**Product**
A heavy-duty, floor-standing welding positioner. It lifts, tilts and turns a clamped weldment, so that one welder can bring every seam into the flat position.

**Who needs it**
Builders of machine frames and excavator parts. They now turn work by crane, which ties up the crane and puts people under loads.

**Load and motion**
- Payload 15 t, its centre of gravity 350 mm above the table and 200 mm off the turning axis.
- Table can stand level and upright at every height.
- Work 3.8 m across turns clear of floor and machine with the table upright and raised.
- Loading height 1.8 m at most.
- Endless turning both ways, 0.05 to 0.5 rpm.
- At full load, full lift within 1 minute and full tilt within 2 minutes.

**Interfaces**
- Table at least 1.8 m across, for customers' M36 clamp bolts in 42 mm T-slots (DIN 650).
- Welding return 1,000 A at 35% duty, kept out of the bearings.
- Socket 400 V, three-phase, 32 A.
- Floor space 2.4 x 4.5 m for the machine without work; M24 floor anchors.
- Moved by a 10 t shop crane.

**Safety and surroundings**
- Power loss or a failed supply line must not let the load fall.
- The welder controls and stops every motion from beside the seam.
- Weld spatter and grinding dust all day.
- EN 60204-1 applies.

**Business**
- 12 machines a year, built to order.
- Works cost 70,000 euros at most, with all tooling paid off over the first year's machines.
- Processes and suppliers are open.

The designer's answer:

**What the load asks**

The payload weighs 15,000 x 9.81 = 147 kN. I put the table face 451 mm above the tilt axis, so the load's centre lies 801 mm above that axis and 200 mm aside, a radius of 826 mm.

- Tilt: 147 x 0.826 = 121 kNm, or about 127 with box and table.
- Turn, table upright: 147 x 0.2 = 29 kNm, plus about 3 for bearing friction.

**Lifting without guide columns**

1. *Swinging arms.* A carriage on two columns would keep the table's angle. Its columns must stand behind the table's 1.10 m sweep. With the load's centre 0.83 m ahead of the tilt axis, it would carry at least 147 x 1.93 = 284 kNm on long machined rails. Two arms on plain pivots need short machined seats instead, which suits the cost aim. The price is that raising them tips the table back.

2. *Arm length and range.* Arms of 1,740 mm swinging 40 deg raise the tilt axis by 1,740 x sin 40 = 1,118 mm, from 1,165 to 2,283. Upright work of 2.1 m radius then clears the legs. The tilt needs 40 + 90 = 130 deg against the arms to stand upright at the top.

3. *Axis height.* The table rim sweeps a radius of √(1,000² + 451²) = 1,097 mm. The 1,165 mm axis leaves 68 mm above the floor, and the rim passes between the legs. The lowest face is at 1,616 mm.

4. *Stability.* The feet reach 1,120 mm ahead of the table's axis; the load's centre never passes 826. The payload cannot tip the machine forward.

**Force from a 32 A socket**

5. *Cylinders, not screws.* With the load tilted forward, the lift needs about 460 kNm at the bottom and 380 at the top, on levers of 620 and 486 mm. The worst is 380 / 0.486 = 782 kN. Moving that through 395 mm in a minute takes 5.1 kW. Trapezoidal screws at about 30% efficiency would need 17 kW before gear losses, nearly all that the socket gives. One pump can also serve both lift and tilt.

6. *Lift.* Two 180 mm bores give 967 kN at 20 MPa and 95%, so 782 kN needs about 16 MPa. A stop tube limits the stroke to 410 mm.

7. *Tilt.* Two cylinders of the same bore, with 90 mm rods and 895 mm stroke, run from the arm frame's rear to lugs under the tilt box. The hardest case is a pull: arms up, table tipped back, about 103 kNm on a 180 mm lever, or 572 kN. The rod sides give 725 kN.

8. *Pump.* At 26 L/min the lift takes 50,900 mm² x 395 mm / 26 L/min = 46 s. Extending the tilt takes 104 s. The controls never run both together.

9. *Holding.* Counterbalance valves bolt onto the barrels, so a burst hose cannot drop the load. They relieve at 20 MPa, above the load's 782 kN / 50,900 mm² = 15.4 MPa and below the cylinders' 21. Pipes from a valve to the two ends of its barrel would lie behind it, and the load would fall if one broke. So a steel bar 36 mm wide is welded along each barrel, and 10 mm oilways drilled in it join the valve to both ends of the bore. At 20 MPa their 7.5 mm wall sees 28 MPa. The oilways aren't in the model yet, and must go on the cylinder drawing. The bar begins 17 mm past the bore's floor, and the last oilway slants back to it: a bar run to the barrel's end would strike the arm frame's rear floor by 19 mm when the tilt barrel swings down.

**A low table that turns slowly**

10. *Slewing ring.* A spindle with two spaced bearings would need depth where the drive and brushes sit. A four-point ring 100 mm high carries thrust and overturning together, and brings its own gear.

11. *Drive.* A 17-tooth pinion on 96 teeth and a 510:1 worm and planetary reducer make 2,880:1; 1,440 rpm becomes 0.5 rpm. The 4 kW motor's 26.5 Nm gives 26.5 x 2,880 x 0.64 = 49 kNm against 32. I rate the axis at 42 kNm, with peaks of 60. The worm does not lock itself, so a spring-applied brake holds: 60 Nm x 2,880 = 173 kNm against 29. An inverter sets the speed, and a forced fan cools the motor when slow.

12. *Current path.* Two 500 A brushes bear on a copper collector under the table's hub. A 240 mm² cable leads to an insulated terminal. The table face stays bare under oil.

**Where the forces enter the steel**

13. *Arms.* Each has a 40 mm S355 web inside a 140 x 20 mm band. Payload, box and table make 181 x 1.12 + 127 = 330 kNm at the lift pin. With two thirds on one arm for side offset, and 2.89 million mm³ net of the access hole, that is 76 MPa.

14. *Lift hinge.* The cylinders push up and the hinges hold the arms down, about 290 kN each. The 120 mm pin sees 290 x 0.0525 = 15 kNm, or 90 MPa. Spherical plain bearings spare us from boring the two towers in line. Twelve M20 bolts hold each bracket, about 24 kN apiece on average.

15. *Tilt hinge.* The cylinder pull and the weight along the raised arms put about 350 kN on each trunnion. At 76 mm from its boss, the 130 mm seat sees 123 MPa. Quenched and tempered, as it must be ordered, 42CrMo4 yields at 550 MPa at this size; tripled for the 2 mm shoulder fillet, the stress is 369. Spherical roller bearings allow for arm deflection. The right one locates the box; the left floats 4 mm each way.

16. *Base.* Legs and cross beams are 250 x 200 x 12 hollow section. I estimate 174 MPa in the leg at the tower's toe, to be confirmed with strain gauges. S355 yields at 355, but the fatigue life of the weld there is still to be worked out.

**Making twelve a year**

- Castings would need patterns paid off over 12 machines. Laser-, plasma- and flame-cut S355 plate needs none.
- Hollow sections and flat-bar ribs are sawn; the hinge bosses are turned from hollow bar.
- Weldments are stress relieved before machining. Seats carry 5 mm of stock; boss bores and ends carry 3.
- Torch-cut boss holes have a 1.5 mm root gap and four lands that centre the boss.
- Arm bands, table rim and guards are rolled; tank walls, slot channels and cabinet shell are bent.
- Pivot pins, trunnions and cylinder pins are turned and ground. The pinion's teeth are milled, which saves a module 12 hob.
- Bought: cylinders, valves, pump set, slewing ring, gear motor, bearings, seals, brushes, switchgear and radio.

**Lines that follow two axes**

Motor cable, welding return and tilt hoses run in clamps under the arm frame. They hang in a loop behind the lift hinge; the two cables have a second loop at the box. Pressure hoses are laid at 105 mm radius against a least radius of 90. Inductive switches and cams limit lift and tilt; they cost less than encoders.

**Assembly and service**

1. Bolt the brackets to the towers and pin in the lift cylinders.
2. Lower the arm frame; face the shims to the measured gaps and fit the pivot pins.
3. Fit slewing ring, gear motor and guards to the tilt box.
4. Hang the box on its trunnions; fit bearings and caps, then the tilt cylinders.
5. Fit valves and pipes, bolt on the table, and fit the brushes from below.
6. Mount tank, pump, valves and cabinet; connect, bleed, set limits and load-test.

The gear motor comes out downward with its pinion. The pinion hood slides off for greasing with the table in place.

**Check against the brief**

- 15 t at 350 and 200 mm: met by calculation on all three drives; load test to follow.
- Level and upright at every height: met.
- Work 3.8 m across: met, about 4.2 m.
- Loading height: met, 1,616 mm.
- Endless turning, 0.5 rpm: met. Steadiness at 0.05 rpm without an encoder: to be tested.
- Lift and tilt times: met at nominal pump flow, 46 s and 104 s.
- Table: met, 2,000 mm. Its six 42 mm T-slots don't meet DIN 650 yet: they are 28 + 35 = 63 mm deep, and it asks at least 74. The face must grow to 39 mm, or the buyer be asked whether 63 will do.
- 1,000 A return: bearings bypassed; heating to be tested.
- Socket: met in running, about 18.5 + 8.5 + 1 = 28 A of 32 with pump, turn motor and controls together; the pump motor's starting current is to be tested.
- Floor space: met, 2.14 x 4.03 m including the parked plug. The front and rear feet take M24 anchors.
- Crane: met on an estimated 8.4 t, hung by four eyes under a spreader frame, which may weigh 1.6 t with its slings, or 1.35 t if the table face grows to 39 mm; to be weighed.
- Load holding: met for power loss and for any broken hose or pipe, since all of them lie on the pump's side of the counterbalance valves.
- Control from the seam: met by radio handset with stop.
- Spatter and dust: channels under the slots keep spatter off slewing ring and drive, and bearings are sealed; to be proved in use.
- EN 60204-1, and ISO 4413 for the hydraulics I chose: to be tested.
- Cost: not costed. Before release, quotes, shop hours and a twelfth of the tooling must be summed against the 70,000 euros. Cut plate, plain pivots, one pump and limit switches serve it.

Trade-offs: nothing levels the table automatically, so the welder jogs lift and tilt in turn. Cut plate edges are square and must be broken by hand before painting.

design.py (build123d, millimetres) builds the pieces and their assembly, and ends with product, the parts list, where each made piece names the folder of its shop programs. Its other words: bodies: what moves as one, the first standing still; joins: how the copies of a body hold; joints: a tree, each at 0 in the pose drawn; loops: pins that close a linkage; couples: gears, screws, belts and cables; cables: drawn only; order: each copy with the way it comes from, and how far; show: about six seconds of the product at work; carries: the load of its use; yearly: how many are made in a year; spec: the ratings, loads, sizes and flows of such a product; turn: leaves its place by turning; drives: what moves each axis; tools: tool points with their payload; unit: two parts of one bought reducer or screw. Part 1 of 4:

FILE: design.py
"""Three-axis hydraulic elevating welding positioner, 15 t.

x runs across the legs, y toward the rear, z up; the table turns about x = y = 0.
Heights of the arm frame, the tilt box and the table count from the tilt axis.
"""
from math import acos, atan2, cos, degrees, dist, pi, radians, sin, tan

from build123d import *


# ---------------------------------------------------------------- axes
AXIS_Z = 1165  # lift and tilt axes above the floor
ARM_L = 1740  # lift axis to tilt axis
LIFT_RANGE, TILT_RANGE = 40, 130  # tilt counts against the arms
PAYLOAD_KG, LOAD_HEIGHT, LOAD_OFFSET, PRESSURE_BAR = 15000, 350, 200, 200
SIDES = (-1, 1)
GAP, PLAY = 0.1, 0.5  # at weld seams that are dressed, sawn to fit or drawn shut by clamps, and between pieces that must not bind
FIT_UP, LANDS, LAND_W = 1.5, 4, 20  # root gap where a torch-cut edge is boxed in; a hole keeps short lands, which are dressed to fit
FACE_STOCK, BORE_STOCK = 5, 3  # on plates that become seats, and on the bores and ends of bosses; cut once the weldment is stress relieved
CLEAR = {3: 3.2, 4: 4.5, 5: 5.5, 6: 6.6, 8: 9, 10: 11, 12: 13.5, 16: 17.5, 20: 22}
PITCH = {3: 0.5, 4: 0.7, 5: 0.8, 6: 1, 8: 1.25, 10: 1.5, 12: 1.75, 16: 2, 20: 2.5}

# ---------------------------------------------------------------- base
FOOT_T, BASE_TOP = 25, 275
BEAM_H, BEAM_W, BEAM_WALL = BASE_TOP - FOOT_T, 200, 12  # legs and beams
LEG_X, LEG_CAP_T = 955, 12
LEG_FRONT, LEG_REAR = -1120, 2350
NOSE_L, NOSE_TOP = 160, 125
LEG_IN, LEG_MID, LEG_L = LEG_X - BEAM_W / 2, (LEG_FRONT + LEG_REAR) / 2, LEG_REAR - LEG_FRONT - 2 * (NOSE_L + LEG_CAP_T)
BEAM_Y = (840, 1470, 2090)
STRINGER_X = 400
STRINGER_L = BEAM_Y[2] - BEAM_Y[1] - BEAM_W
VENT_D, VENT_AT = 12, 250  # lets the weld gas out of closed hollows, where they bend least
FOOT_IN, FOOT_OUT, FOOT_L = 765, 1068, 355
MID_FOOT_IN, MID_FOOT_Y = 400, (720, 1650)
ANCHOR_D, ANCHOR_X, ANCHOR_EDGE = 28, 800, 50  # for M24 floor anchors
REAR_FOOT_TAIL, REAR_ANCHOR_X = 100, (890, 1020)  # behind the leg and beside the shelf, open to a drill from above
EYE_T, EYE_Y, EYE_AT, EYE_R, EYE_HOLE = 30, -935, (782, 165), 72, 70
REAR_EYE_AT, REAR_EYE_LAP, COPE_D = (2250, 350), 55, 36  # with the front pair, they surround the centre of mass
TOWER_W, TOWER_T, TOWER_TOP, TOWER_KNEE, TOWER_LIP = 140, 15, 946, 420, 8
TOWER_FOOT_Y, TOWER_HEAD_Y = (735, 2115), (1475, 2010)
TOWER_CORE = TOWER_W - 2 * TOWER_T
FLANGE_W, FLANGE_L, FLANGE_T = 210, 580, 30
FLANGE_BOLT_X, OUTER_BOLT_Y, INNER_BOLT_Y = 86, (50, 150, 250), (130, 190, 250)  # the inner row stands clear of the arm's boss
FLANGE_BOLTS = [(hand * FLANGE_BOLT_X, s * y) for hand, row in zip(SIDES, (INNER_BOLT_Y, OUTER_BOLT_Y)) for s in SIDES for y in row]
CROSS_KEY = (160, 20, 12)  # DIN 6885 A
CROSS_KEYWAY = (CROSS_KEY[0] + 0.2, CROSS_KEY[1] + 0.04, CROSS_KEY[2] / 2 + 0.1)
KEY_RUN_OUT = 16  # the keyways open to the outer edge, narrower than the key
NAMEPLATE, NAMEPLATE_AT = (270, 80, 1.5), (1945, 360)

# ---------------------------------------------------------------- lift hinge
BRACKET_Z = TOWER_TOP + 2 * FLANGE_T - AXIS_Z  # top of the bracket's base
CHEEK_R, CHEEK_FOOT, CHEEK_T, CHEEK_GAP = 130, 280, 25, 70
BRACKET_WEB_T, BRACKET_WEB_TOP, BRACKET_RIB_L, BRACKET_RIB_Z = 15, 50, 70, -70
PIVOT_BOSS_D, BRACKET_BOSS_L = 220, 130
PIVOT_D, PIVOT_OD, PIVOT_BALL_D, PIVOT_BALL_W, PIVOT_RACE_W = 120, 180, 160, 85, 70  # ISO 12240-1 GE 120 ES, which aligns itself
PIVOT_HEAD_D, PIVOT_LIP_D, PIVOT_PRESS, SLIP = 140, 150, 0.05, 0.05  # seat N7
SHIM_T = 10  # faced to suit the gap between arm frame and bearing, from 4 to 16
SHOULDER_R, HEAD_R = 2, 1  # at the shoulders of the trunnions, and under the heads of the pivot pins
GREASE_WELL_D, GREASE_WELL_H, GREASE_WAY_D = 40, 22, 6
BRACKET_IN = LEG_X - BRACKET_BOSS_L / 2
PIVOT_X, PIVOT_POCKET = BRACKET_IN + PIVOT_BALL_W / 2, (PIVOT_BALL_W + PIVOT_RACE_W) / 2
REAR_BOSS_X = (705, BRACKET_IN - SHIM_T)
PIVOT_END = LEG_X + BRACKET_BOSS_L / 2 + 8
END_PLATE_D, END_PLATE_T, END_PLATE_PCD, DRAW = 170, 25, 64, 2  # draws a pin or trunnion tight

# ---------------------------------------------------------------- arm frame
ARM_X, ARM_R, ARM_SLOPE, ARM_REAR = 745, 225, 8, 1970
WEB_T, BAND_W, BAND_T = 40, 140, 20
WEB_IN, WEB_OUT, BAND_IN = ARM_X - WEB_T / 2, ARM_X + WEB_T / 2, ARM_X - BAND_W / 2
BAND_R = ARM_R - BAND_T
RIB_Y, RIB_T, RIB_W = (245, 545, 845, 1205, 1470), 20, (BAND_W - WEB_T) / 2
ACCESS_D = 120  # lets the upper lift pin in
ARM_EYE_AT, ARM_EYE_R, ARM_EYE_HOLE, ARM_EYE_FOOT = (895, 135), 87, 76, (860, -30)
DECK_FRONT = 930
CROSS_Y, CROSS_T, CROSS_ARCH, CROSS_LOW = (945, 1295), 30, 85, -45
SOFFIT_W = 760
REAR_LOW, FLOOR_FRONT, FLOOR_T = -205, 1720, 25

# ---------------------------------------------------------------- tilt hinge
BEARING_D, BEARING_OD, BEARING_W, BEARING_X = 120, 215, 58, 712  # 22224 E
FLOAT = 4  # the left bearing slides so far each way; on the right, two rings fill this room and locate the box
LOCATING_RING = (190, BEARING_OD - 1, FLOAT - 0.1)
CIRCLIP_T, CIRCLIP_OD, CIRCLIP_GAP, GROOVE_D, GROOVE_W = 4, 138, 8, 116, 4.15  # DIN 471 120 x 4
COLLAR_D, SEAL_OD, SEAL_W, CAP_SEAL_W = 150, 180, 15, 12  # DIN 3760 lip seals
CAP_D, CAP_T, CAP_PCD, CAP_SCREWS, CAP_SINK = 350, 25, 300, 8, (26, 17)
CAP_X = WEB_OUT + CAP_T
HUB_D, HUB_RISE, HUB_COLLAR_T, HUB_RECESS = 240, 20, 8, (190, 11)
CAP_NIP = 0.1  # the pad lies so much lower than the hub's collar, which the flange therefore clamps
NIPPLE_R = 86
NOSE_BOSS_D, NOSE_BOSS_X = 260, (690, CAP_X - HUB_COLLAR_T)
TRUNNION_BOSS_D, TRUNNION_BOSS_X, TRUNNION_SEAT_D = 240, (415, 665), 130
TRUNNION_END, PULLER_PITCH, CENTRE_D = CAP_X + CAP_T + HUB_RISE + 5, 60, 8

# ---------------------------------------------------------------- cylinders
BORE, BARREL_D, ROD_D = 180, 200, 90
BARREL_START, BARREL_CAP, PISTON_L = 140, 30, 65
LIFT_STROKE, TILT_STROKE = 410, 895  # the pistons are the end stops, 7 or 8 past each range, but 3 past the level table; the lift barrels have a stop tube
CYL_EYE_D, CYL_EYE_W = 180, 50
PIN_D, PIN_PLAY, BALL_OD, BALL_W = 80, 0.05, 120, 55  # ISO 12240-1 series E
LIFT_X, LIFT_Y, LIFT_FOOT_Z, LIFT_HEAD_Z = 570, 1120, 200, 70
LIFT_BARREL_END, LIFT_VALVE_AT = 820, 400
TILT_X, TILT_ANCHOR, TILT_LUG = 350, (1860, -35), (-440, -215)
TILT_BARREL_END, TILT_VALVE_AT = 1210, 580
RESERVE = 7  # stroke left when a cylinder is at its shortest
CLEVIS_T, CLEVIS_GAP, CLEVIS_TOP, CLEVIS_RIM = 40, 150, 325, 100
CLEVIS_EYE_D, CLEVIS_EYE_PROUD, CLEVIS_EYE_NOSE = 140, 10, (100, 6)  # welded in and bored
CLEVIS_HALF = CLEVIS_GAP / 2 + CLEVIS_T + CLEVIS_EYE_PROUD
CLEVIS_EYE_L = CLEVIS_HALF - BALL_W / 2 - PLAY
KEEPER_L, KEEPER_W, KEEPER_T, KEEPER_EDGE, PIN_TAIL = 100, 36, 10, 30, 30
KEEPER_SCREWS = [(-35, -48), (35, -48)]
VALVE_W, VALVE_L, VALVE_T, VALVE_PAD = 90, 200, 70, 125
OIL_BAR_W, OIL_BAR_START = 36, 17  # starts so far past the bore's floor, to clear the arm frame's rear floor as the tilt barrel swings
VALVE_SCREWS = [(x, z) for x in (-30, 30) for z in (-85, 85)]
PIPE_D, PIPE_WALL, PIPE_PITCH = 16, 2, 104
UNION_L, TEE_L, SOCKET_L = 25, 35, 15
TEE_LEAN = 55  # the tilt tees point toward their hose clamp

# ---------------------------------------------------------------- tilt box
BOX_HALF, BOX_TOP, BOX_BOTTOM, BOX_T = 615, 173, -250, 25
BOX_FRONT, BOX_LIP, BOX_WALL = -702, 12, 20
BOX_REAR, BOX_REAR_LOW, BOX_HEEL = 870, -2, 540
BARREL_ARCH_D, BARREL_ARCH_H = 170, 45  # in the rear plate, between each pair of webs
BOX_UNDER, BOX_IN = BOX_TOP - BOX_T, BOX_HALF - BOX_T
BOX_FACE = BOX_FRONT + BOX_LIP + BOX_WALL  # inside of the front plate
LUG_BOTTOM, LUG_R, LUG_HEEL = -353, 110, (-385, -265)
BOX_CROSS_Y = 200
BOX_WEB_X = (TILT_X - (CLEVIS_GAP + CLEVIS_T) / 2, TILT_X + (CLEVIS_GAP + CLEVIS_T) / 2)
STRIP_W, STRIP_T = BOX_IN - BOX_WEB_X[1] - CLEVIS_T / 2, 15
COVER_Y, COVER_T, COVER_SCREW_Y, KEYHOLE = (-19, 530), 3, (20, 260, 500), (15, 20)
CABLE_PLATE_Y, CABLE_PLATE_SCREW_Y = (-250, -20), (-220, -60)
GROMMET_AT, GROMMET_HOLE, GROMMET_BORE = [(x, -54) for x in (0, -130)], 40, 26

# ---------------------------------------------------------------- turn drive
MODULE, RING_TEETH, PINION_TEETH, BACKLASH, REDUCER_RATIO = 12, 96, 17, 0.24, 510  # off each gear's teeth: 0.04 modules in all
SLEW_D, SLEW_ID, SLEW_H, SLEW_STEP, SLEW_BALL = 1000, 860, 100, 10, 30
SLEW_PCD_IN, SLEW_PCD_OUT, SLEW_BOLTS, SLEW_SINK = 922, 1078, 24, (33, 21)
DOWEL_D, DOWEL_L, DOWEL_LEAD = 20, 40, 22  # ISO 2338 in holes reamed H7; two locate and clock each ring
GREASE_PORTS, ELBOW_L, ELBOW_W, GREASE_LINE_Z = (45, 135), 22, 14, 100  # from the inner ring's bore to two nipples in the box's rear plate
SEAT_ID, SEAT_T = 840, 35
SLEW_Z = BOX_UNDER + SEAT_T
PINION_Y = MODULE * (RING_TEETH + PINION_TEETH) / 2
PINION_Z, PINION_W, PINION_BORE = 182, 96, 100
PINION_KEY, KEYWAY_W, KEYWAY_DEPTH, KEYWAY_R = (28, 16, 80), 28.06, 6.4, 0.6  # DIN 6885 B
PINION_PLATE_D, PINION_PLATE_T, PINION_SCREW_PITCH, PINION_SINK, PINION_CORNER_R = 120, 12, 50, 27, 0.8
PINION_HOLE_D, PINION_HOLE_R, PINION_HOLE_TEETH = 10, 72, (2, 6, 11, 15)  # hold it while its teeth are milled
DRIVE_SEAT, DRIVE_SEAT_T, DRIVE_FLANGE, DRIVE_FLANGE_T = (440, 310), 25, (430, 300), 25
DRIVE_HOLES = [(s * 190, y) for s in SIDES for y in (-90, -30, 30, 90)]  # beside worm housing and motor, so that a straight driver reaches them
DRIVE_SPIGOT, DRIVE_PLAY = 240, 0.1  # wider than the pinion, so that the drive comes out downward with it
DRIVE_Z = BOX_UNDER - DRIVE_SEAT_T
WORM_X, WORM_Z, MOTOR_FACE = 100, -120, 144
GUARD_R, GUARD_T, GUARD_H, GUARD_ARC, GUARD_SEAM = 594, 3, 110, 168, 0.2  # two halves; arc and seam in degrees
HOOD_R, HOOD_ARC = 160, 251
TAB_L, TAB_W, TAB_T = 36, 30, 5
GUARD_TABS = [(0, GUARD_R, a) for a in (45, 135, 225, 315)] + [(PINION_Y, HOOD_R, a) for a in (20, 160)]

# ---------------------------------------------------------------- table
TABLE_D, FACE_T, HOOP_T, HOOP_H, SKIRT_T, TABLE_BOTTOM_T = 2000, 28, 20, 40, 12, 12
TABLE_PLATE_T = 32  # before the welded table is faced
TABLE_TURN = 7.5
TABLE_SEAT_R, TABLE_SEAT_T, BLOCK_H, BLOCK_ARC = (505, 570), 30, 110, 50
SEAT_PROUD = 5  # the faced seat stands so far below the table's bottom
TABLE_Z = SLEW_Z + SLEW_H
FACE_UNDER = TABLE_Z + TABLE_SEAT_T + BLOCK_H
FACE_R, SKIRT_H = TABLE_D / 2 - HOOP_T, FACE_UNDER - TABLE_Z - SEAT_PROUD - TABLE_BOTTOM_T
SKIRT_R = FACE_R - GAP - SKIRT_T
SLOTS, SLOT_W, SLOT_R = 6, 42, (335, 930)
CHANNEL_W, CHANNEL_H, CHANNEL_T, CHANNEL_R = 70, 35, 6, (318, 860)  # makes each slot a T-slot 42 to DIN 650, for M36 bolts to DIN 787
RING_R, RING_W, RING_DEPTH = range(500, 951, 50), 3, 0.5  # centring rings
BOLT_WELL_D, HAND_HOLE_D, HAND_HOLE_R = 34, 110, 900
TABLE_RIB_T, TABLE_RIBS = 15, 12
TABLE_HUB_D, TABLE_HUB_SPIGOT = 140, (50, 10)

# ---------------------------------------------------------------- welding return, 1,000 A
HOLDER_W, HOLDER_L, HOLDER_H, PIGTAIL_SLOT = 70, 240, 65, (12, 30)
INSULATOR_L, INSULATOR_T, WASHER_T = 450, 20, 2  # hangs under two tabs, so that the brushes come out downward
BRUSH_TAB_X, BRUSH_TAB_T, BRUSH_TAB_SCREWS = (185, 270), 10, [(205, -18), (205, 18)]
INSULATOR_SCREWS = [(s * x, y) for s in SIDES for x, y in BRUSH_TAB_SCREWS]
HOLDER_SCREWS, LUG_SCREW_Z = [(-25, 0), (25, 0)], 40
BRUSH_D, BRUSH_L, BRUSH_X, BRUSH_POCKET = 50, 40, 85, 55
SPRING_D, SPRING_WIRE, SPRING_COILS, SPRING_FITTED, SPRING_FREE = 48, 3, 4, 27, 50
HOLDER_Z = BOX_UNDER
SPRING_Z = HOLDER_Z + HOLDER_H - BRUSH_POCKET
COLLECTOR_D, COLLECTOR_T, COLLECTOR_PCD = 240, 15, 90
COLLECTOR_Z = SPRING_Z + SPRING_FITTED + BRUSH_L

# ---------------------------------------------------------------- limit switches and cable clamps
SWITCH_R, SWITCH_PITCH, SWITCH_D, SWITCH_L, SWITCH_REACH = 170, 50, 18, 44, 24
SWITCH_PLATE_R, SWITCH_PLATE_W, SWITCH_PLATE_T, SWITCH_SET = (112, 200), 100, 8, 6  # each switch can be set 6 either way, which is 2 degrees
CAM_R, CAM_T, CAM_GAP, LIFT_SWITCH_ANGLE = 190, 8, 3, 40
CAM_LEAD = round(degrees(atan2(SWITCH_PITCH / 2, SWITCH_R)), 1)  # the cam's edge passes a switch's middle at each end of the range
CLAMP_L, CLAMP_W, CLAMP_H, CLAMP_SCREW_X, CLAMP_WAYS = 130, 30, 44, 52, (20, -20)
CLAMP_AT = [(0, 1120), (0, 1780), (-150, 1780)]  # two for the cables, one for the tilt hoses

# ---------------------------------------------------------------- power unit
SHELF_HALF, SHELF_Y, SHELF_T = 850, (2020, 2760), 12
GUSSET_X, GUSSET_L, GUSSET_H, GUSSET_T = (-600, 0, 600), 540, 220, 15
SHELF_TOP = BASE_TOP + SHELF_T
TANK_AT, TANK_L, TANK_W, TANK_H, TANK_T, TANK_BEND = (-45, 2290), 910, 380, 442, 4, 20
TANK_FLOOR_T, TANK_EAR, TANK_FLANGE_T, TANK_FLANGE_W, LID_T, LID_THREAD = 6, 35, 20, 40, 8, 12
GASKET_T, GASKET_SQUEEZE = 3, 0.6
TANK_SCREWS = [(x, y) for x in (-400, 400) for y in (-210, 210)]
LID_SCREWS = [(x, y) for x in (-432, -144, 144, 432) for y in (-167, 167)] + [(-432, 0), (432, 0)]
FILTER_AT, FILTER_D, FILTER_SCREW, FILLER_AT = [(-330, 60), (330, 60)], 80, 58, (0, 90)
SIGHT_AT, SIGHT_PITCH = (-250, 330), 127
DRAIN_AT, DRAIN_BOSS_D, DRAIN_BOSS_L = (-250, 30), 32, 16
PUMP_AT, PUMP_HEIGHT = (-680, 2290), 162
PUMP_SCREWS = [(x, y) for x in (-150, 150) for y in (-89, 89)]
MANIFOLD_AT, MANIFOLD = (60, 2630), (280, 110, 100)
MANIFOLD_SCREWS = [(x, y) for x in (-125, 125) for y in (-68, 68)]
EARTH_AT, EARTH_H = (790, 2060), 60

# ---------------------------------------------------------------- cabinet
CAB_AT, CAB_D, CAB_W, CAB_H, CAB_T, CAB_LIP, CAB_CAP_T = (460, 2400), 240, 600, 744, 2, 28, 3
CAB_SCREWS, CAB_EARTH, RING_LUG_T = [(x, y) for x in (70, 190) for y in (-240, 240)], (110, 0), 1
DOOR_LIP_W, DOOR_SEAL_T, DOOR_GAP, DOOR_EARTH = 20, 3, 2, (-150, 90)
SIDE_SCREWS = [(y, z) for y in (-284, 284) for z in (40, 372, 704)]
DOOR_SCREWS = SIDE_SCREWS + [(0, DOOR_LIP_W / 2), (0, CAB_H - DOOR_LIP_W / 2)]
CONTROL_D, CONTROL_L, CONTROL_AT, CONTROL_Z = 22, 40, (50, 100, 150, 200), 350  # 22 mm panel devices in the rear wall
VENT_SIZE, VENT_CUT, VENT_SCREW = 150, 118, 67
VENTS = [(-1, 95, 425), (1, 120, 230)]  # wall, depth, height
GLAND_D, GLAND_Z, GLANDS = 25, 60, [(-1, 90), (-1, 150), (1, 60), (1, 120), (1, 180)]
RECEIVER_AT, RECEIVER_SCREW = (120, 560), 85
PANEL_W, PANEL_H, PANEL_T, PANEL_Z, PANEL_STANDOFF = 530, 580, 4, 432, 15
PANEL_SCREWS = [(u, v) for u in (-245, 245) for v in (-270, 270)]
RAIL_L, RAIL_AT = 320, [(-80, 180), (-80, -200)]  # EN 60715 35 x 7.5
RAIL_SCREWS = [(u + du, v) for u, v in RAIL_AT for du in (-150, 150)]
INVERTER_AT = (165, 90)
INVERTER_SCREWS = [(u, v) for u in (-55, 55) for v in (-140, 140)]
RESISTOR, RESISTOR_AT, RESISTOR_SCREWS = (165, 60, 30), (170, -200), [(-75, 0), (75, 0)]
CARD, CARD_AT, CARD_STANDOFF = (160, 100, 1.6), (-90, -20), 12
CARD_SCREWS = [(u, v) for u in (-75, 0, 75) for v in (-45, 45)]
CARD_PLUGS = {"supply": (-60, 33), "commands": (-25, 33), "limits": (46, 33), "solenoids": (0, -34)}
PLUG_AT = (300, 2860, 48)


# ================================================================ sketches and features that pieces share
def outline(*points):
    """A polygon; a third number rounds that corner."""
    with BuildSketch() as sketch:
        Polygon(*[p[:2] for p in points], align=None)
        for p in points:
            if len(p) > 2:
                fillet(sketch.vertices().sort_by_distance((*p[:2], 0))[0], p[2])
    return sketch.sketch


def half_section(*points):
    """The section (radius, height) of a round piece; a third number chamfers that corner, or rounds it if negative."""
    with BuildSketch(Plane.XZ) as sketch:
        Polygon(*[p[:2] for p in points], align=None)
        for p in points:
            if len(p) > 2:
                (chamfer if p[2] > 0 else fillet)(sketch.vertices().sort_by_distance((*p[:2], 0))[0], abs(p[2]))
    return sketch.sketch


def sleeve(outer_d, inner_d, length, edge=1):
    """The section of a plain sleeve with four chamfers."""
    return half_section((inner_d / 2, 0, edge), (outer_d / 2, 0, edge), (outer_d / 2, length, edge), (inner_d / 2, length, edge))


def ring(inner_r, outer_r, arc=360):
    """A ring, or a sector of one that is centred on +x."""
    with BuildSketch() as sketch:
        if arc == 360:
            Circle(outer_r)
            Circle(inner_r, mode=Mode.SUBTRACT)
        else:
            with BuildLine():
                outer = CenterArc((0, 0), outer_r, -arc / 2, arc)
                inner = CenterArc((0, 0), inner_r, -arc / 2, arc)
                Line(inner @ 0, outer @ 0)
                Line(inner @ 1, outer @ 1)
            make_face()
    return sketch.sketch


def lobe(centre, radius, *points):
    """A polygon whose first and last points run tangent into a circle; the points go anticlockwise."""
    def touch(point, turn):
        angle = atan2(point[1] - centre[1], point[0] - centre[0]) + turn * acos(radius / dist(point, centre))
        return centre[0] + radius * cos(angle), centre[1] + radius * sin(angle)

    with BuildSketch() as sketch:
        with BuildLine():
            start, end = touch(points[0], -1), touch(points[-1], 1)
            Polyline(start, *points, end)
            TangentArc(end, start, tangent=Vector(end) - Vector(points[-1]))
        make_face()
    return sketch.sketch


def bent(line, thickness, radius):
    """The section of a strip that lies to the left of a line and turns left at each corner, with that inner radius."""
    points = [Vector(p) for p in line]
    lefts = [(b - a).normalized().rotate(Axis.Z, 90) for a, b in zip(points, points[1:])]
    mitres = [lefts[0], *[(m + n) / (1 + m.dot(n)) for m, n in zip(lefts, lefts[1:])], lefts[-1]]
    corners = []
    for side, r in ((points, radius + thickness), ([p + m * thickness for p, m in zip(points, mitres)][::-1], radius)):
        corners += [(p.X, p.Y, r) if 0 < k < len(side) - 1 else (p.X, p.Y) for k, p in enumerate(side)]
    return outline(*corners)


def gear_outline(teeth):
    """Involute teeth of 20 degrees, one of them on +x; below the base circle a gap runs on parallel, and ends in a half round."""
    pitch_r = MODULE * teeth / 2
    base_r, tip_r, root_r = pitch_r * cos(radians(20)), pitch_r + MODULE, pitch_r - 1.25 * MODULE
    involute = lambda r: tan(acos(base_r / r)) - acos(base_r / r)
    half = lambda r: (pi * MODULE / 2 - BACKLASH) / (2 * pitch_r) + involute(pitch_r) - involute(max(r, base_r))
    start_r = max(base_r, root_r)
    round_r = start_r * sin(pi / teeth - half(start_r))
    radii = [start_r + (tip_r - start_r) * (k / 5) ** 1.5 for k in range(6)]
    at = lambda r, angle: (r * cos(angle), r * sin(angle))
    edges = []
    for k in range(teeth):
        mid, step = 2 * pi * k / teeth, 2 * pi / teeth
        for hand in SIDES:
            edges.append(Edge.make_spline([Vector(at(r, mid + hand * half(r))) for r in radii]))
        edges.append(Edge.make_three_point_arc(*[at(tip_r, mid + f * half(tip_r)) for f in (-1, 0, 1)]))
        ends = [at(start_r, mid + half(start_r)), at(start_r, mid + step - half(start_r))]
        if base_r > root_r:
            feet = [Vector(root_r + round_r, hand * round_r).rotate(Axis.Z, degrees(mid + step / 2)) for hand in SIDES]
            edges += [Edge.make_line(end, foot) for end, foot in zip(ends, feet)]
            ends = feet
        edges.append(Edge.make_three_point_arc(ends[0], at(root_r, mid + step / 2), ends[1]))
    return Face(Wire(edges))


def circle_of(pcd, count, start=0):
    """Points on a pitch circle."""
    return [(pcd / 2 * cos(radians(start + 360 * k / count)), pcd / 2 * sin(radians(start + 360 * k / count))) for k in range(count)]


def shifted(points, by):
    return [(x + by[0], y + by[1]) for x, y in points]


def holes(points, d):
    """Through holes along z."""
    with Locations(*points):
        Hole(d / 2)


def weld_hole(at, d, thickness):
    """Torch-cut for a boss, eye or ring of that diameter: a root gap all round, but for the lands that centre it."""
    holes([at], d + 2 * GAP)
    with BuildSketch() as gaps:
        with Locations(at), PolarLocations(0, LANDS, 180 / LANDS):
            add(ring(d / 2 - FIT_UP, d / 2 + FIT_UP, 360 / LANDS - degrees(2 * LAND_W / d)))
    extrude(gaps.sketch, thickness, mode=Mode.SUBTRACT)


def tapped(face, points, d, depth):
    """Blind tapped holes in a face; the tap drill goes three pitches deeper."""
    with Locations(face), Locations(*points):
        Cylinder(d / 2, depth, align=HANGS, mode=Mode.SUBTRACT)
        Cylinder((d - PITCH[d]) / 2, depth + 3 * PITCH[d], align=HANGS, mode=Mode.SUBTRACT)


def top(z):
    return Plane.XY.offset(z)


def underside(z=0):
    return Plane((0, 0, z), (1, 0, 0), (0, 0, -1))


STANDS, HANGS = (Align.CENTER, Align.CENTER, Align.MIN), (Align.CENTER, Align.CENTER, Align.MAX)
END_PLATE_SCREWS = circle_of(END_PLATE_PCD, 3)
CAP_HOLES = circle_of(CAP_PCD, CAP_SCREWS)
TABLE_BOLTS = circle_of(SLEW_PCD_OUT, SLEW_BOLTS, 180 / SLEW_BOLTS)
RING_BOLTS = circle_of(SLEW_PCD_IN, SLEW_BOLTS, 180 / SLEW_BOLTS)
RING_DOWELS, TABLE_DOWELS = circle_of(SLEW_PCD_IN, 2, 90), circle_of(SLEW_PCD_OUT, 2, 90)
COLLECTOR_SCREWS = circle_of(COLLECTOR_PCD, 3)
PINION_SCREWS = circle_of(PINION_SCREW_PITCH, 2, 90)
PINION_HOLES = [circle_of(2 * PINION_HOLE_R, PINION_TEETH)[k] for k in PINION_HOLE_TEETH]
TAB_SCREWS = [((r + GUARD_T + TAB_L - TAB_W / 2) * cos(radians(a)), y + (r + GUARD_T + TAB_L - TAB_W / 2) * sin(radians(a))) for y, r, a in GUARD_TABS]


# ================================================================ base
LEG_VENT, BEAM_VENT = Plane((0, -BEAM_H / 2, VENT_AT), z_dir=(0, -1, 0)), Plane((BEAM_W / 2, 0, VENT_AT), z_dir=(1, 0, 0))


def hollow_section(length, vent):
    """EN 10219 hollow section 250 x 200 x 12 along z."""
    with BuildPart() as part:
        with BuildSketch():
            RectangleRounded(BEAM_W, BEAM_H, 2 * BEAM_WALL)
            RectangleRounded(BEAM_W - 2 * BEAM_WALL, BEAM_H - 2 * BEAM_WALL, BEAM_WALL, mode=Mode.SUBTRACT)
        extrude(amount=length)
        with Locations(vent):
            Hole(VENT_D / 2, 2 * BEAM_WALL)
    return part.part


def make_leg():
    return hollow_section(LEG_L, LEG_VENT)


def make_leg_cap():
    with BuildPart() as part:
        with BuildSketch():
            RectangleRounded(BEAM_W, BEAM_H, 2 * BEAM_WALL)
        extrude(amount=LEG_CAP_T)
    return part.part


def make_nose_cheek():
    """Two of them brace each end of a leg on its foot."""
    with BuildPart() as part:
        extrude(outline((0, FOOT_T), (NOSE_L, FOOT_T), (NOSE_L, NOSE_TOP), (0, BASE_TOP - BEAM_WALL / 2)), BEAM_WALL)
    return part.part


def make_cross_beam():
    return hollow_section(2 * LEG_IN, BEAM_VENT)


def make_stringer():
    return hollow_section(STRINGER_L, BEAM_VENT)


def make_end_foot():
    with BuildPart() as part:
        extrude(outline((FOOT_IN, -FOOT_L / 2, 20), (FOOT_OUT, -FOOT_L / 2, 5), (FOOT_OUT, FOOT_L / 2, 5), (FOOT_IN, FOOT_L / 2, 20)), FOOT_T)
        holes([(ANCHOR_X, s * (FOOT_L / 2 - ANCHOR_EDGE)) for s in SIDES], ANCHOR_D)
    return part.part


def make_rear_foot():
    """Runs on behind the leg, where its two anchors stand."""
    end = FOOT_L + REAR_FOOT_TAIL
    with BuildPart() as part:
        extrude(outline((FOOT_IN, 0, 20), (FOOT_OUT, 0, 5), (FOOT_OUT, end, 40), (FOOT_IN, end, 40)), FOOT_T)
        holes([(x, end - ANCHOR_EDGE) for x in REAR_ANCHOR_X], ANCHOR_D)
    return part.part


def make_middle_foot():
    """Lies under leg, cross beams and lift clevis."""
    half = (MID_FOOT_Y[1] - MID_FOOT_Y[0]) / 2
    with BuildPart() as part:
        extrude(outline((MID_FOOT_IN, -half, 20), (FOOT_OUT, -half, 5), (FOOT_OUT, half, 5), (MID_FOOT_IN, half, 20)), FOOT_T)
    return part.part


def make_lifting_eye():
    with BuildPart() as part:
        extrude(lobe(EYE_AT, EYE_R, (EYE_AT[0], FOOT_T), (LEG_IN, FOOT_T), (LEG_IN, EYE_AT[1] + EYE_R)), EYE_T)
        holes([EYE_AT], EYE_HOLE)
    return part.part


def make_rear_eye():
    """Stands in the rear nose of a leg, and laps over its top. The machine is craned by the four eyes of its base, under a spreader frame."""
    cap = LEG_REAR - NOSE_L
    with BuildPart() as part:
        extrude(lobe(REAR_EYE_AT, EYE_R, (cap - REAR_EYE_LAP, BASE_TOP), (cap, BASE_TOP), (cap, FOOT_T), (REAR_EYE_AT[0] + EYE_R, FOOT_T)), EYE_T)
        holes([REAR_EYE_AT], EYE_HOLE)
        holes([(cap, BASE_TOP)], COPE_D)  # clears the seam of the leg's cap
    return part.part


def make_base_clevis():
    front, rear, bevel = BEAM_Y[0] + BEAM_W / 2, BEAM_Y[1] - BEAM_W / 2, CLEVIS_TOP - BASE_TOP
    with BuildPart() as part:
        extrude(outline((front, FOOT_T), (rear, FOOT_T), (rear, BASE_TOP), (rear - bevel, CLEVIS_TOP), (front + 2 * bevel, CLEVIS_TOP), (front, BASE_TOP - bevel / 2)), CLEVIS_T)
        weld_hole((LIFT_Y, LIFT_FOOT_Z), CLEVIS_EYE_D, CLEVIS_T)
    return part.part


TOWER_SLOPE = atan2(TOWER_TOP - TOWER_KNEE, TOWER_HEAD_Y[0] - TOWER_FOOT_Y[0])
TOWER_LEAN = atan2(TOWER_FOOT_Y[1] - TOWER_HEAD_Y[1], TOWER_TOP - BASE_TOP)
TOWER_FRONT_LINE = [(TOWER_HEAD_Y[0] + TOWER_LIP / sin(TOWER_SLOPE), TOWER_TOP),
                    (TOWER_FOOT_Y[0] + TOWER_LIP, TOWER_KNEE - TOWER_LIP * tan(pi / 4 - TOWER_SLOPE / 2)), (TOWER_FOOT_Y[0] + TOWER_LIP, BASE_TOP)]
TOWER_BACK_L = round((TOWER_TOP - BASE_TOP) / cos(TOWER_LEAN) - TOWER_T * tan(TOWER_LEAN) - GAP)


def make_tower_side():
    with BuildPart() as part:
        extrude(outline((TOWER_FOOT_Y[0], BASE_TOP), (TOWER_FOOT_Y[1], BASE_TOP), (TOWER_HEAD_Y[1], TOWER_TOP), (TOWER_HEAD_Y[0], TOWER_TOP), (TOWER_FOOT_Y[0], TOWER_KNEE, 2 * TOWER_T + TOWER_LIP)), TOWER_T)
    return part.part


def make_tower_front():
    with BuildPart() as part:
        extrude(bent(TOWER_FRONT_LINE, TOWER_T, TOWER_T), TOWER_CORE)
    return part.part


def make_tower_back():
    with BuildPart() as part:
        Box(TOWER_CORE, TOWER_BACK_L, TOWER_T, align=STANDS)
        holes([(0, 4 * VENT_D - TOWER_BACK_L / 2)], 2 * VENT_D)
    return part.part


def make_tower_diaphragm():
    with BuildPart() as part:
        Box(TOWER_CORE, TOWER_TOP - BASE_TOP, TOWER_T, align=STANDS)
        chamfer(part.edges().filter_by(Axis.Z), TOWER_T)
    return part.part


def keyed_flange(hole_d):
    """A bolting flange whose milled face has a keyway across it."""
    with BuildPart() as part:
        Box(FLANGE_W, FLANGE_L, FLANGE_T, align=STANDS)
        with BuildSketch(top(FLANGE_T)):
            SlotOverall(*CROSS_KEYWAY[:2])
            Rectangle(FLANGE_W / 2, KEY_RUN_OUT, align=(Align.MIN, Align.CENTER))
        extrude(amount=-CROSS_KEYWAY[2], mode=Mode.SUBTRACT)
        holes(FLANGE_BOLTS, hole_d)
    return part.part


def make_tower_flange():
    return keyed_flange(20)


def make_cross_key():
    with BuildPart() as part:
        with BuildSketch():
            SlotOverall(*CROSS_KEY[:2])
        extrude(amount=CROSS_KEY[2])
    return part.part


def make_nameplate():
    with BuildPart() as part:
        with BuildSketch():
            RectangleRounded(*NAMEPLATE[:2], 5)
        extrude(amount=NAMEPLATE[2])
    return part.part


# ================================================================ lift hinge
BRACKET_WEB_H = BRACKET_WEB_TOP - BRACKET_Z


def make_bracket_base():
    return keyed_flange(CLEAR[20])


def make_bracket_cheek():
    with BuildPart() as part:
        extrude(lobe((0, 0), CHEEK_R, (-CHEEK_FOOT, BRACKET_Z), (CHEEK_FOOT, BRACKET_Z)), CHEEK_T)
        weld_hole((0, 0), PIVOT_BOSS_D, CHEEK_T)
    return part.part


def make_bracket_web():
    with BuildPart() as part:
        Box(CHEEK_GAP, BRACKET_WEB_H, BRACKET_WEB_T, align=STANDS)
    return part.part


def make_bracket_rib():
    with BuildPart() as part:
        Box(CHEEK_GAP, BRACKET_RIB_L, BRACKET_WEB_T, align=STANDS)
    return part.part


def make_bracket_boss():
    """The pivot bearing goes in from the arm's side, against a lip that takes the side thrust."""
    seat, lip, outside = (PIVOT_OD - PIVOT_PRESS) / 2, PIVOT_LIP_D / 2, PIVOT_BOSS_D / 2
    with BuildPart() as part:
        revolve(half_section((seat, 0, 1), (outside, 0, 1), (outside, BRACKET_BOSS_L, 1), (lip, BRACKET_BOSS_L, 1), (lip, PIVOT_POCKET, 1), (seat, PIVOT_POCKET)), Axis.Z)
    return part.part


def make_pivot_ball():
    """The inner ring of a pivot bearing; a groove in its bore and four holes lead the grease to its face."""
    with BuildPart() as part:
        Sphere(PIVOT_BALL_D / 2)
        revolve(Pos(0, 0, -PIVOT_BALL_W / 2) * sleeve(PIVOT_OD, PIVOT_D, PIVOT_BALL_W, 1.5), Axis.Z, mode=Mode.INTERSECT)
        Cylinder(PIVOT_D / 2 + 2, 2 * GREASE_WAY_D, mode=Mode.SUBTRACT)
        with PolarLocations(0, 2, 45, 180):
            Cylinder(GREASE_WAY_D / 2, PIVOT_OD, rotation=(0, 90, 0), mode=Mode.SUBTRACT)
    return part.part


def make_pivot_race():
    """Its two lip seals are left out."""
    with BuildPart() as part:
        Cylinder(PIVOT_OD / 2, PIVOT_RACE_W)
        chamfer(part.edges().filter_by(GeomType.CIRCLE), 1)
        Sphere(PIVOT_BALL_D / 2 + 0.05, mode=Mode.SUBTRACT)
    return part.part


def make_pivot_shim():
    with BuildPart() as part:
        revolve(sleeve(PIVOT_HEAD_D + 2 * SHIM_T, PIVOT_D + PLAY, SHIM_T, PLAY), Axis.Z)
    return part.part


PIVOT_START = REAR_BOSS_X[0] + DRAW
PIVOT_SHOULDER, PIVOT_L, GREASE_Z = BRACKET_IN + PIVOT_BALL_W - PIVOT_START, PIVOT_END - PIVOT_START, PIVOT_X - PIVOT_START
END_THREAD = 32


def make_pivot_pin():
    """Its head clamps the bearing's inner ring and the shim against the arm's boss."""
    shank, head, well = (PIVOT_D - SLIP) / 2, PIVOT_HEAD_D / 2, GREASE_WELL_D / 2
    floor = PIVOT_L - GREASE_WELL_H
    with BuildPart() as part:
        revolve(half_section((0, 0), (shank, 0, 2), (shank, PIVOT_SHOULDER, -HEAD_R), (head, PIVOT_SHOULDER, 1), (head, PIVOT_L, 2), (well, PIVOT_L, 1), (well, floor), (0, floor)), Axis.Z)
        tapped(underside(), END_PLATE_SCREWS, 16, END_THREAD)
        with Locations(top(floor)):
            Hole(10 / 2, 10)  # M10 x 1 for the grease nipple
            Hole(9 / 2, floor - GREASE_Z + 5)
        with Locations(Plane((0, 0, GREASE_Z), z_dir=(1, 0, 0))):  # opens into the inner ring's groove
            Cylinder(GREASE_WAY_D / 2, PIVOT_D, align=STANDS, mode=Mode.SUBTRACT)
    return part.part


def make_end_plate():
    with BuildPart() as part:
        Cylinder(END_PLATE_D / 2, END_PLATE_T, align=STANDS)
        holes(END_PLATE_SCREWS, CLEAR[16])
    return part.part


# ================================================================ arm frame
def belly(y, r):
    """Height of the sloping lower edge that runs tangent from a nose of radius r."""
    return -r / cos(radians(ARM_SLOPE)) - y * tan(radians(ARM_SLOPE))


def arm_outline(r):
    return lobe((0, 0), r, (ARM_REAR, belly(ARM_REAR, r)), (ARM_REAR, r))


BAND_END = (ARM_REAR - BAND_T * sin(radians(ARM_SLOPE)), belly(ARM_REAR - BAND_T * sin(radians(ARM_SLOPE)), ARM_R))
BAND_LINE = [(ARM_REAR, ARM_R), (-ARM_R / tan(radians(ARM_SLOPE / 2)), ARM_R), BAND_END]
END_PLATE_H = round(ARM_R - belly(ARM_REAR, ARM_R))
RIB_TOP, RIB_CLEAR = BAND_R, PIVOT_BOSS_D / 2 + GAP


def make_arm_web():
    with BuildPart() as part:
        extrude(arm_outline(BAND_R - GAP), WEB_T)
        weld_hole((0, 0), NOSE_BOSS_D, WEB_T)
        weld_hole((ARM_L, 0), PIVOT_BOSS_D, WEB_T)
        holes([(LIFT_Y, LIFT_HEAD_Z)], ACCESS_D)
    return part.part


def make_arm_band():
    """The flange: one strip, rolled round the nose."""
    with BuildPart() as part:
        extrude(bent(BAND_LINE, BAND_T, BAND_R), BAND_W)
    return part.part


def make_arm_end():
    with BuildPart() as part:
        Box(BAND_W, END_PLATE_H, BAND_T, align=STANDS)
    return part.part


def rib_length(y, start=RIB_TOP):
    return round(start - belly(y, BAND_R - GAP), 1)


def flat_bar_rib(length, slope=ARM_SLOPE):
    """Flat bar 50 x 20 that hangs from y = 0; its foot is sawn to the arm's slope."""
    drop = RIB_T / 2 * tan(radians(slope))
    with BuildPart() as part:
        extrude(outline((-RIB_T / 2, 0), (-RIB_T / 2, drop - length), (RIB_T / 2, -drop - length), (RIB_T / 2, 0)), RIB_W)
    return part.part


def make_rib_a():
    return flat_bar_rib(rib_length(RIB_Y[0]))


def make_rib_b():
    return flat_bar_rib(rib_length(RIB_Y[1]))


def make_rib_c():
    return flat_bar_rib(rib_length(RIB_Y[2]))


def make_rib_d():
    return flat_bar_rib(rib_length(RIB_Y[3]))


def make_rib_e():
    return flat_bar_rib(rib_length(RIB_Y[4]))


def make_upper_boss_rib():
    return flat_bar_rib(RIB_TOP - RIB_CLEAR, 0)


def make_lower_boss_rib():
    return flat_bar_rib(rib_length(ARM_L, -RIB_CLEAR))


def make_arm_eye():
    with BuildPart() as part:
        extrude(lobe(ARM_EYE_AT, ARM_EYE_R, (WEB_OUT, BAND_R - 2 * BAND_T), (WEB_OUT, ARM_EYE_FOOT[1]), ARM_EYE_FOOT), EYE_T)
        holes([ARM_EYE_AT], ARM_EYE_HOLE)
    return part.part


def make_rear_boss():
    with BuildPart() as part:
        revolve(sleeve(PIVOT_BOSS_D, PIVOT_D, REAR_BOSS_X[1] - REAR_BOSS_X[0]), Axis.Z)
    return part.part


def make_nose_boss():
    """Holds the inner seal and the tilt bearing."""
    length, shoulder = NOSE_BOSS_X[1] - NOSE_BOSS_X[0], BEARING_X - FLOAT - NOSE_BOSS_X[0]
    with BuildPart() as part:
        revolve(half_section((SEAL_OD / 2, 0, 1), (NOSE_BOSS_D / 2, 0, 1), (NOSE_BOSS_D / 2, length, 1), (BEARING_OD / 2, length, 1), (BEARING_OD / 2, shoulder), (SEAL_OD / 2, shoulder, 1)), Axis.Z)
    return part.part


def make_cap_pad():
    with BuildPart() as part:
        extrude(ring(NOSE_BOSS_D / 2 + FIT_UP, CAP_D / 2), CAP_T - CAP_NIP)
        holes(CAP_HOLES, 16)
    return part.part


def make_deck():
    with BuildPart() as part:
        Box(2 * BAND_IN, ARM_REAR - DECK_FRONT, BAND_T, align=STANDS)
    return part.part


def make_cross_plate():
    """Deep at the lift clevises, arched over the tilt cylinders."""
    knee = LIFT_X - CLEVIS_GAP / 2 - CLEVIS_T
    half = [(SOFFIT_W / 2, CROSS_ARCH), (knee, CROSS_LOW), (WEB_IN, CROSS_LOW), (WEB_IN, BAND_R)]
    with BuildPart() as part:
        extrude(outline(*half, *[(-x, z) for x, z in half[::-1]]), CROSS_T)
    return part.part


CLAMP_SCREWS = [(s * CLAMP_SCREW_X, 0) for s in SIDES]
SOFFIT_SCREWS, FLOOR_SCREWS = shifted(CLAMP_SCREWS, CLAMP_AT[0]), shifted(CLAMP_SCREWS, CLAMP_AT[1]) + shifted(CLAMP_SCREWS, CLAMP_AT[2])
CROSS_BAY = (CROSS_Y[0] + CROSS_T / 2, CROSS_Y[1] - CROSS_T / 2)


def make_soffit():
    with BuildPart() as part:
        extrude(outline(*[(s * SOFFIT_W / 2, y) for s, y in zip((-1, 1, 1, -1), (CROSS_BAY[0], CROSS_BAY[0], CROSS_BAY[1], CROSS_BAY[1]))]), BAND_T)
        holes(SOFFIT_SCREWS, 8)
    return part.part


def make_lift_clevis():
    low = LIFT_HEAD_Z - CLEVIS_RIM
    with BuildPart() as part:
        extrude(outline((CROSS_BAY[0], low), (CROSS_BAY[1], low), (CROSS_BAY[1], BAND_R), (CROSS_BAY[0], BAND_R)), CLEVIS_T)
        weld_hole((LIFT_Y, LIFT_HEAD_Z), CLEVIS_EYE_D, CLEVIS_T)
    return part.part


def make_rear_wall():
    with BuildPart() as part:
        Box(2 * BAND_IN, ARM_R - REAR_LOW, BAND_T, align=STANDS)
    return part.part


def make_rear_floor():
    with BuildPart() as part:
        extrude(outline((-WEB_IN, FLOOR_FRONT), (WEB_IN, FLOOR_FRONT), (WEB_IN, ARM_REAR), (-WEB_IN, ARM_REAR)), FLOOR_T)
        holes(FLOOR_SCREWS, 8)
    return part.part


def make_tilt_clevis():
    front, low = TILT_ANCHOR[0] - CLEVIS_RIM, REAR_LOW + FLOOR_T
    with BuildPart() as part:
        extrude(outline((front, low), (ARM_REAR, low), (ARM_REAR, BAND_R), (front, BAND_R)), CLEVIS_T)
        weld_hole(TILT_ANCHOR, CLEVIS_EYE_D, CLEVIS_T)
    return part.part


# ================================================================ tilt hinge
TRUNNION_START = TRUNNION_BOSS_X[0] + DRAW
TRUNNION_L = TRUNNION_END - TRUNNION_START
TRUNNION_COLLAR = (TRUNNION_BOSS_X[1] - TRUNNION_START, BEARING_X - TRUNNION_START)
BEARING_PRESS = 0.03  # m6
PULLER_HOLES, PULLER_THREAD = circle_of(PULLER_PITCH, 2), 18
GROOVE_Z = TRUNNION_COLLAR[1] + BEARING_W
HUB_X = BEARING_X + BEARING_W + FLOAT
HUB_L = CAP_X + CAP_T + HUB_RISE - HUB_X

def make_trunnion():
    seat, collar, journal = (TRUNNION_SEAT_D - SLIP) / 2, COLLAR_D / 2, (BEARING_D + BEARING_PRESS) / 2
    near, far = TRUNNION_COLLAR
    with BuildPart() as part:
        revolve(half_section((0, 0), (seat, 0, 2), (seat, near, -SHOULDER_R), (collar, near, 2), (collar, far, 1), (journal, far, -SHOULDER_R), (journal, TRUNNION_L, 2),
                             (CENTRE_D / 2, TRUNNION_L), (0, TRUNNION_L - CENTRE_D / 2 / tan(radians(30)))), Axis.Z)
        extrude(top(GROOVE_Z) * ring(GROOVE_D / 2, COLLAR_D / 2), GROOVE_W, mode=Mode.SUBTRACT)
        tapped(underside(), END_PLATE_SCREWS, 16, END_THREAD)
        tapped(top(TRUNNION_L), PULLER_HOLES, 12, PULLER_THREAD)
    return part.part


def make_cap_hub():
    """Its spigot shuts the bearing's seat; the cap flange clamps its collar onto the nose boss."""
    spigot, collar, back = BEARING_OD / 2 - 0.05, NOSE_BOSS_D / 2 - 1, CAP_X - HUB_X
    recess, depth = HUB_RECESS[0] / 2, HUB_RECESS[1]
    with BuildPart() as part:
        revolve(half_section((recess, 0), (spigot, 0, 1), (spigot, back - HUB_COLLAR_T), (collar, back - HUB_COLLAR_T), (collar, back), (HUB_D / 2, back), (HUB_D / 2, HUB_L, 3),
                             (BEARING_D / 2 + 1, HUB_L, 1), (BEARING_D / 2 + 1, depth + CAP_SEAL_W), (COLLAR_D / 2, depth + CAP_SEAL_W), (COLLAR_D / 2, depth, 1), (recess, depth)), Axis.Z)
        holes([(NIPPLE_R, 0)], 9)
        with Locations((NIPPLE_R, 0, HUB_L)):
            Hole(10 / 2, 10)  # M10 x 1 for the grease nipple
    return part.part


def make_cap_flange():
    with BuildPart() as part:
        extrude(ring(HUB_D / 2 + PLAY, CAP_D / 2), CAP_T)
        with Locations(top(CAP_T)), Locations(*CAP_HOLES):
            CounterBoreHole(CLEAR[16] / 2, CAP_SINK[0] / 2, CAP_SINK[1])
    return part.part


def make_bearing_inner_ring():
    with BuildPart() as part:
        revolve(half_section((BEARING_D / 2, 0, 2), (COLLAR_D / 2, 0), (COLLAR_D / 2 + 5, BEARING_W / 2), (COLLAR_D / 2, BEARING_W), (BEARING_D / 2, BEARING_W, 2)), Axis.Z)
    return part.part


def make_bearing_outer_ring():
    """With its two rows of rollers."""
    race, lip, relief = COLLAR_D / 2 + 0.05, SEAL_OD / 2, 3
    with BuildPart() as part:
        revolve(half_section((lip, 0), (BEARING_OD / 2, 0, 2), (BEARING_OD / 2, BEARING_W, 2), (lip, BEARING_W), (lip, BEARING_W - relief),
                             (race + 0.5, BEARING_W - relief), (race + 5, BEARING_W / 2), (race + 0.5, relief), (lip, relief)), Axis.Z)
    return part.part


def make_locating_ring():
    with BuildPart() as part:
        extrude(ring(LOCATING_RING[0] / 2, LOCATING_RING[1] / 2), LOCATING_RING[2])
    return part.part


def make_circlip():
    """Keeps the inner ring on its collar. Drawn of even width."""
    with BuildPart() as part:
        extrude(ring(GROOVE_D / 2, CIRCLIP_OD / 2, 360 - CIRCLIP_GAP), CIRCLIP_T)
    return part.part


def lip_seal(bore, outside, width):
    """Drawn as it sits, without the oversize of its rubber rim and lip."""
    with BuildPart() as part:
        revolve(half_section((bore / 2 + 2, 0), (outside / 2, 0, 1), (outside / 2, width), (outside / 2 - 3, width), (outside / 2 - 3, 3), (bore / 2 + 4, 3),
                             (bore / 2 + 3, width - 2), (bore / 2, width - 2), (bore / 2, width - 4)), Axis.Z)
    return part.part


def make_inner_seal():
    """Its lip points away from the bearing: it keeps dirt out, and lets spent grease pass."""
    return lip_seal(COLLAR_D, SEAL_OD, SEAL_W)


def make_cap_seal():
    return lip_seal(BEARING_D, COLLAR_D, CAP_SEAL_W)


def make_grease_nipple():
    """DIN 71412 A, M10 x 1."""
    with BuildPart() as part:
        with BuildSketch():
            RegularPolygon(11 / 2, 6, major_radius=False)
        extrude(amount=4)
        revolve(half_section((0, -5.5), (5, -5.5), (5, 0), (3.5, 4), (2.4, 8), (3.25, 10), (2, 12.5), (0, 12.5)), Axis.Z)
    return part.part


# ================================================================ cylinders and their mounts
def swung(point, about, angle):
    """A point (y, z) turned about another, from +y toward +z."""
    y, z, a = point[0] - about[0], point[1] - about[1], radians(angle)
    return about[0] + y * cos(a) - z * sin(a), about[1] + y * sin(a) + z * cos(a)


LIFT_DRAWN = AXIS_Z + LIFT_HEAD_Z - LIFT_FOOT_Z
TILT_DRAWN = dist(TILT_LUG, TILT_ANCHOR)
TILT_SHORTEST = dist(swung(TILT_LUG, (0, 0), TILT_RANGE), TILT_ANCHOR)
TILT_DROOP = degrees(atan2(TILT_ANCHOR[1] - TILT_LUG[1], TILT_ANCHOR[0] - TILT_LUG[0]))
PIN_L = 2 * CLEVIS_HALF + PIN_TAIL + 3
KEEPER_THREAD = 20


def cylinder_eye(reach):
    """An eye about x at the origin, with a neck that reaches along z."""
    with BuildPart() as part:
        with BuildSketch(Plane.YZ):
            Circle(CYL_EYE_D / 2)
            with Locations((0, reach / 2)):
                Rectangle(ROD_D, abs(reach))
            Circle(BALL_OD / 2, mode=Mode.SUBTRACT)
        extrude(amount=CYL_EYE_W / 2, both=True)
    return part.part


def barrel(end, stroke, valve_at):
    """Along z from its eye; on +y the valve pad, and a bar that leads the oil to both ends of the bore. Its drilled oilways are left out."""
    floor, outside = BARREL_START + BARREL_CAP, BARREL_D / 2
    gland = floor + PISTON_L + stroke
    bar_start, bar_end = floor + OIL_BAR_START, gland + 3
    with BuildPart() as part:
        revolve(half_section((0, BARREL_START), (outside, BARREL_START, 6), (outside, end, 4), (ROD_D / 2 + 0.05, end), (ROD_D / 2 + 0.05, gland), (BORE / 2, gland), (BORE / 2, floor), (0, floor)), Axis.Z)
        add(cylinder_eye(BARREL_START))
        for z, width, length in ((valve_at, VALVE_W, VALVE_L), ((bar_start + bar_end) / 2, OIL_BAR_W, bar_end - bar_start)):
            with Locations((0, (VALVE_PAD + BORE / 2 + 2) / 2, z)):
                Box(width, VALVE_PAD - BORE / 2 - 2, length)
        tapped(Plane((0, VALVE_PAD, valve_at), (1, 0, 0), (0, 1, 0)), VALVE_SCREWS, 8, 23)
    return part.part


def rod(shortest):
    """Hangs along -z from its eye, with its piston."""
    tail = BARREL_START + BARREL_CAP + RESERVE - round(shortest)
    piston, neck = BORE / 2 - 0.05, -CYL_EYE_D / 2 - 15
    with BuildPart() as part:
        revolve(half_section((0, tail), (piston, tail, 2), (piston, tail + PISTON_L, 2), (ROD_D / 2, tail + PISTON_L), (ROD_D / 2, neck, 5), (0, neck)), Axis.Z)
        add(cylinder_eye(neck))
    return part.part


def make_lift_barrel():
    return barrel(LIFT_BARREL_END, LIFT_STROKE, LIFT_VALVE_AT)


def make_lift_rod():
    return rod(LIFT_DRAWN)


def make_tilt_barrel():
    return barrel(TILT_BARREL_END, TILT_STROKE, TILT_VALVE_AT)


def make_tilt_rod():
    return rod(TILT_SHORTEST)


def make_eye_bearing():
    """Spherical plain bearing about z: a wide inner ring in a narrow outer one."""
    half, outer = BALL_W / 2, CYL_EYE_W / 2 - 2.5
    with BuildPart() as part:
        revolve(half_section((PIN_D / 2, -half, 1), (45, -half), (48, -outer), (BALL_OD / 2, -outer, 1), (BALL_OD / 2, outer, 1), (48, outer), (45, half), (PIN_D / 2, half, 1)), Axis.Z)
    return part.part


def make_clevis_eye():
    """Its nose steadies the eye bearing; its back takes a keeper."""
    outside, nose, step = CLEVIS_EYE_D / 2, CLEVIS_EYE_NOSE[0] / 2, CLEVIS_EYE_NOSE[1]
    with BuildPart() as part:
        revolve(half_section((PIN_D / 2, 0, 1), (nose, 0), (nose, step), (outside, step, 1), (outside, CLEVIS_EYE_L, 1), (PIN_D / 2, CLEVIS_EYE_L, 1)), Axis.Z)
        tapped(top(CLEVIS_EYE_L), KEEPER_SCREWS, 10, KEEPER_THREAD)
    return part.part


def make_cylinder_pin():
    r = (PIN_D - PIN_PLAY) / 2
    with BuildPart() as part:
        revolve(half_section((0, 0), (r, 0, 3), (r, PIN_L, 2), (0, PIN_L)), Axis.Z)
        with Locations((0, -KEEPER_EDGE, PIN_L - PIN_TAIL + KEEPER_T / 2)):
            Box(PIN_D, PIN_D, KEEPER_T + PLAY, align=(Align.CENTER, Align.MAX, Align.CENTER), mode=Mode.SUBTRACT)
    return part.part


def make_keeper():
    with BuildPart() as part:
        with BuildSketch():
            with Locations((0, -KEEPER_EDGE - 0.2 - KEEPER_W / 2)):
                RectangleRounded(KEEPER_L, KEEPER_W, 4)
        extrude(amount=KEEPER_T)
        holes(KEEPER_SCREWS, CLEAR[10])
    return part.part


def make_holding_valve():
    """Stands on its port face; two cutting-ring unions on +x, two counterbalance cartridges on -x."""
    with BuildPart() as part:
        Box(VALVE_W, VALVE_L, VALVE_T, align=STANDS)
        for hand, across_flats, length in ((1, 27, UNION_L), (-1, 30, 20), (-1, 14, 42)):
            with BuildSketch(Plane((hand * VALVE_W / 2, 0, VALVE_T / 2), (0, 1, 0), (hand, 0, 0))):
                with GridLocations(PIPE_PITCH, 1, 2, 1):
                    RegularPolygon(across_flats / 2, 6, major_radius=False)
            extrude(amount=length)
        with Locations(Plane((VALVE_W / 2 + UNION_L, 0, VALVE_T / 2), (0, 1, 0), (1, 0, 0))), GridLocations(PIPE_PITCH, 1, 2, 1):
            CounterBoreHole(PIPE_D / 2 - PIPE_WALL, PIPE_D / 2, SOCKET_L, UNION_L + 10)
        holes(VALVE_SCREWS, CLEAR[8])
    return part.part
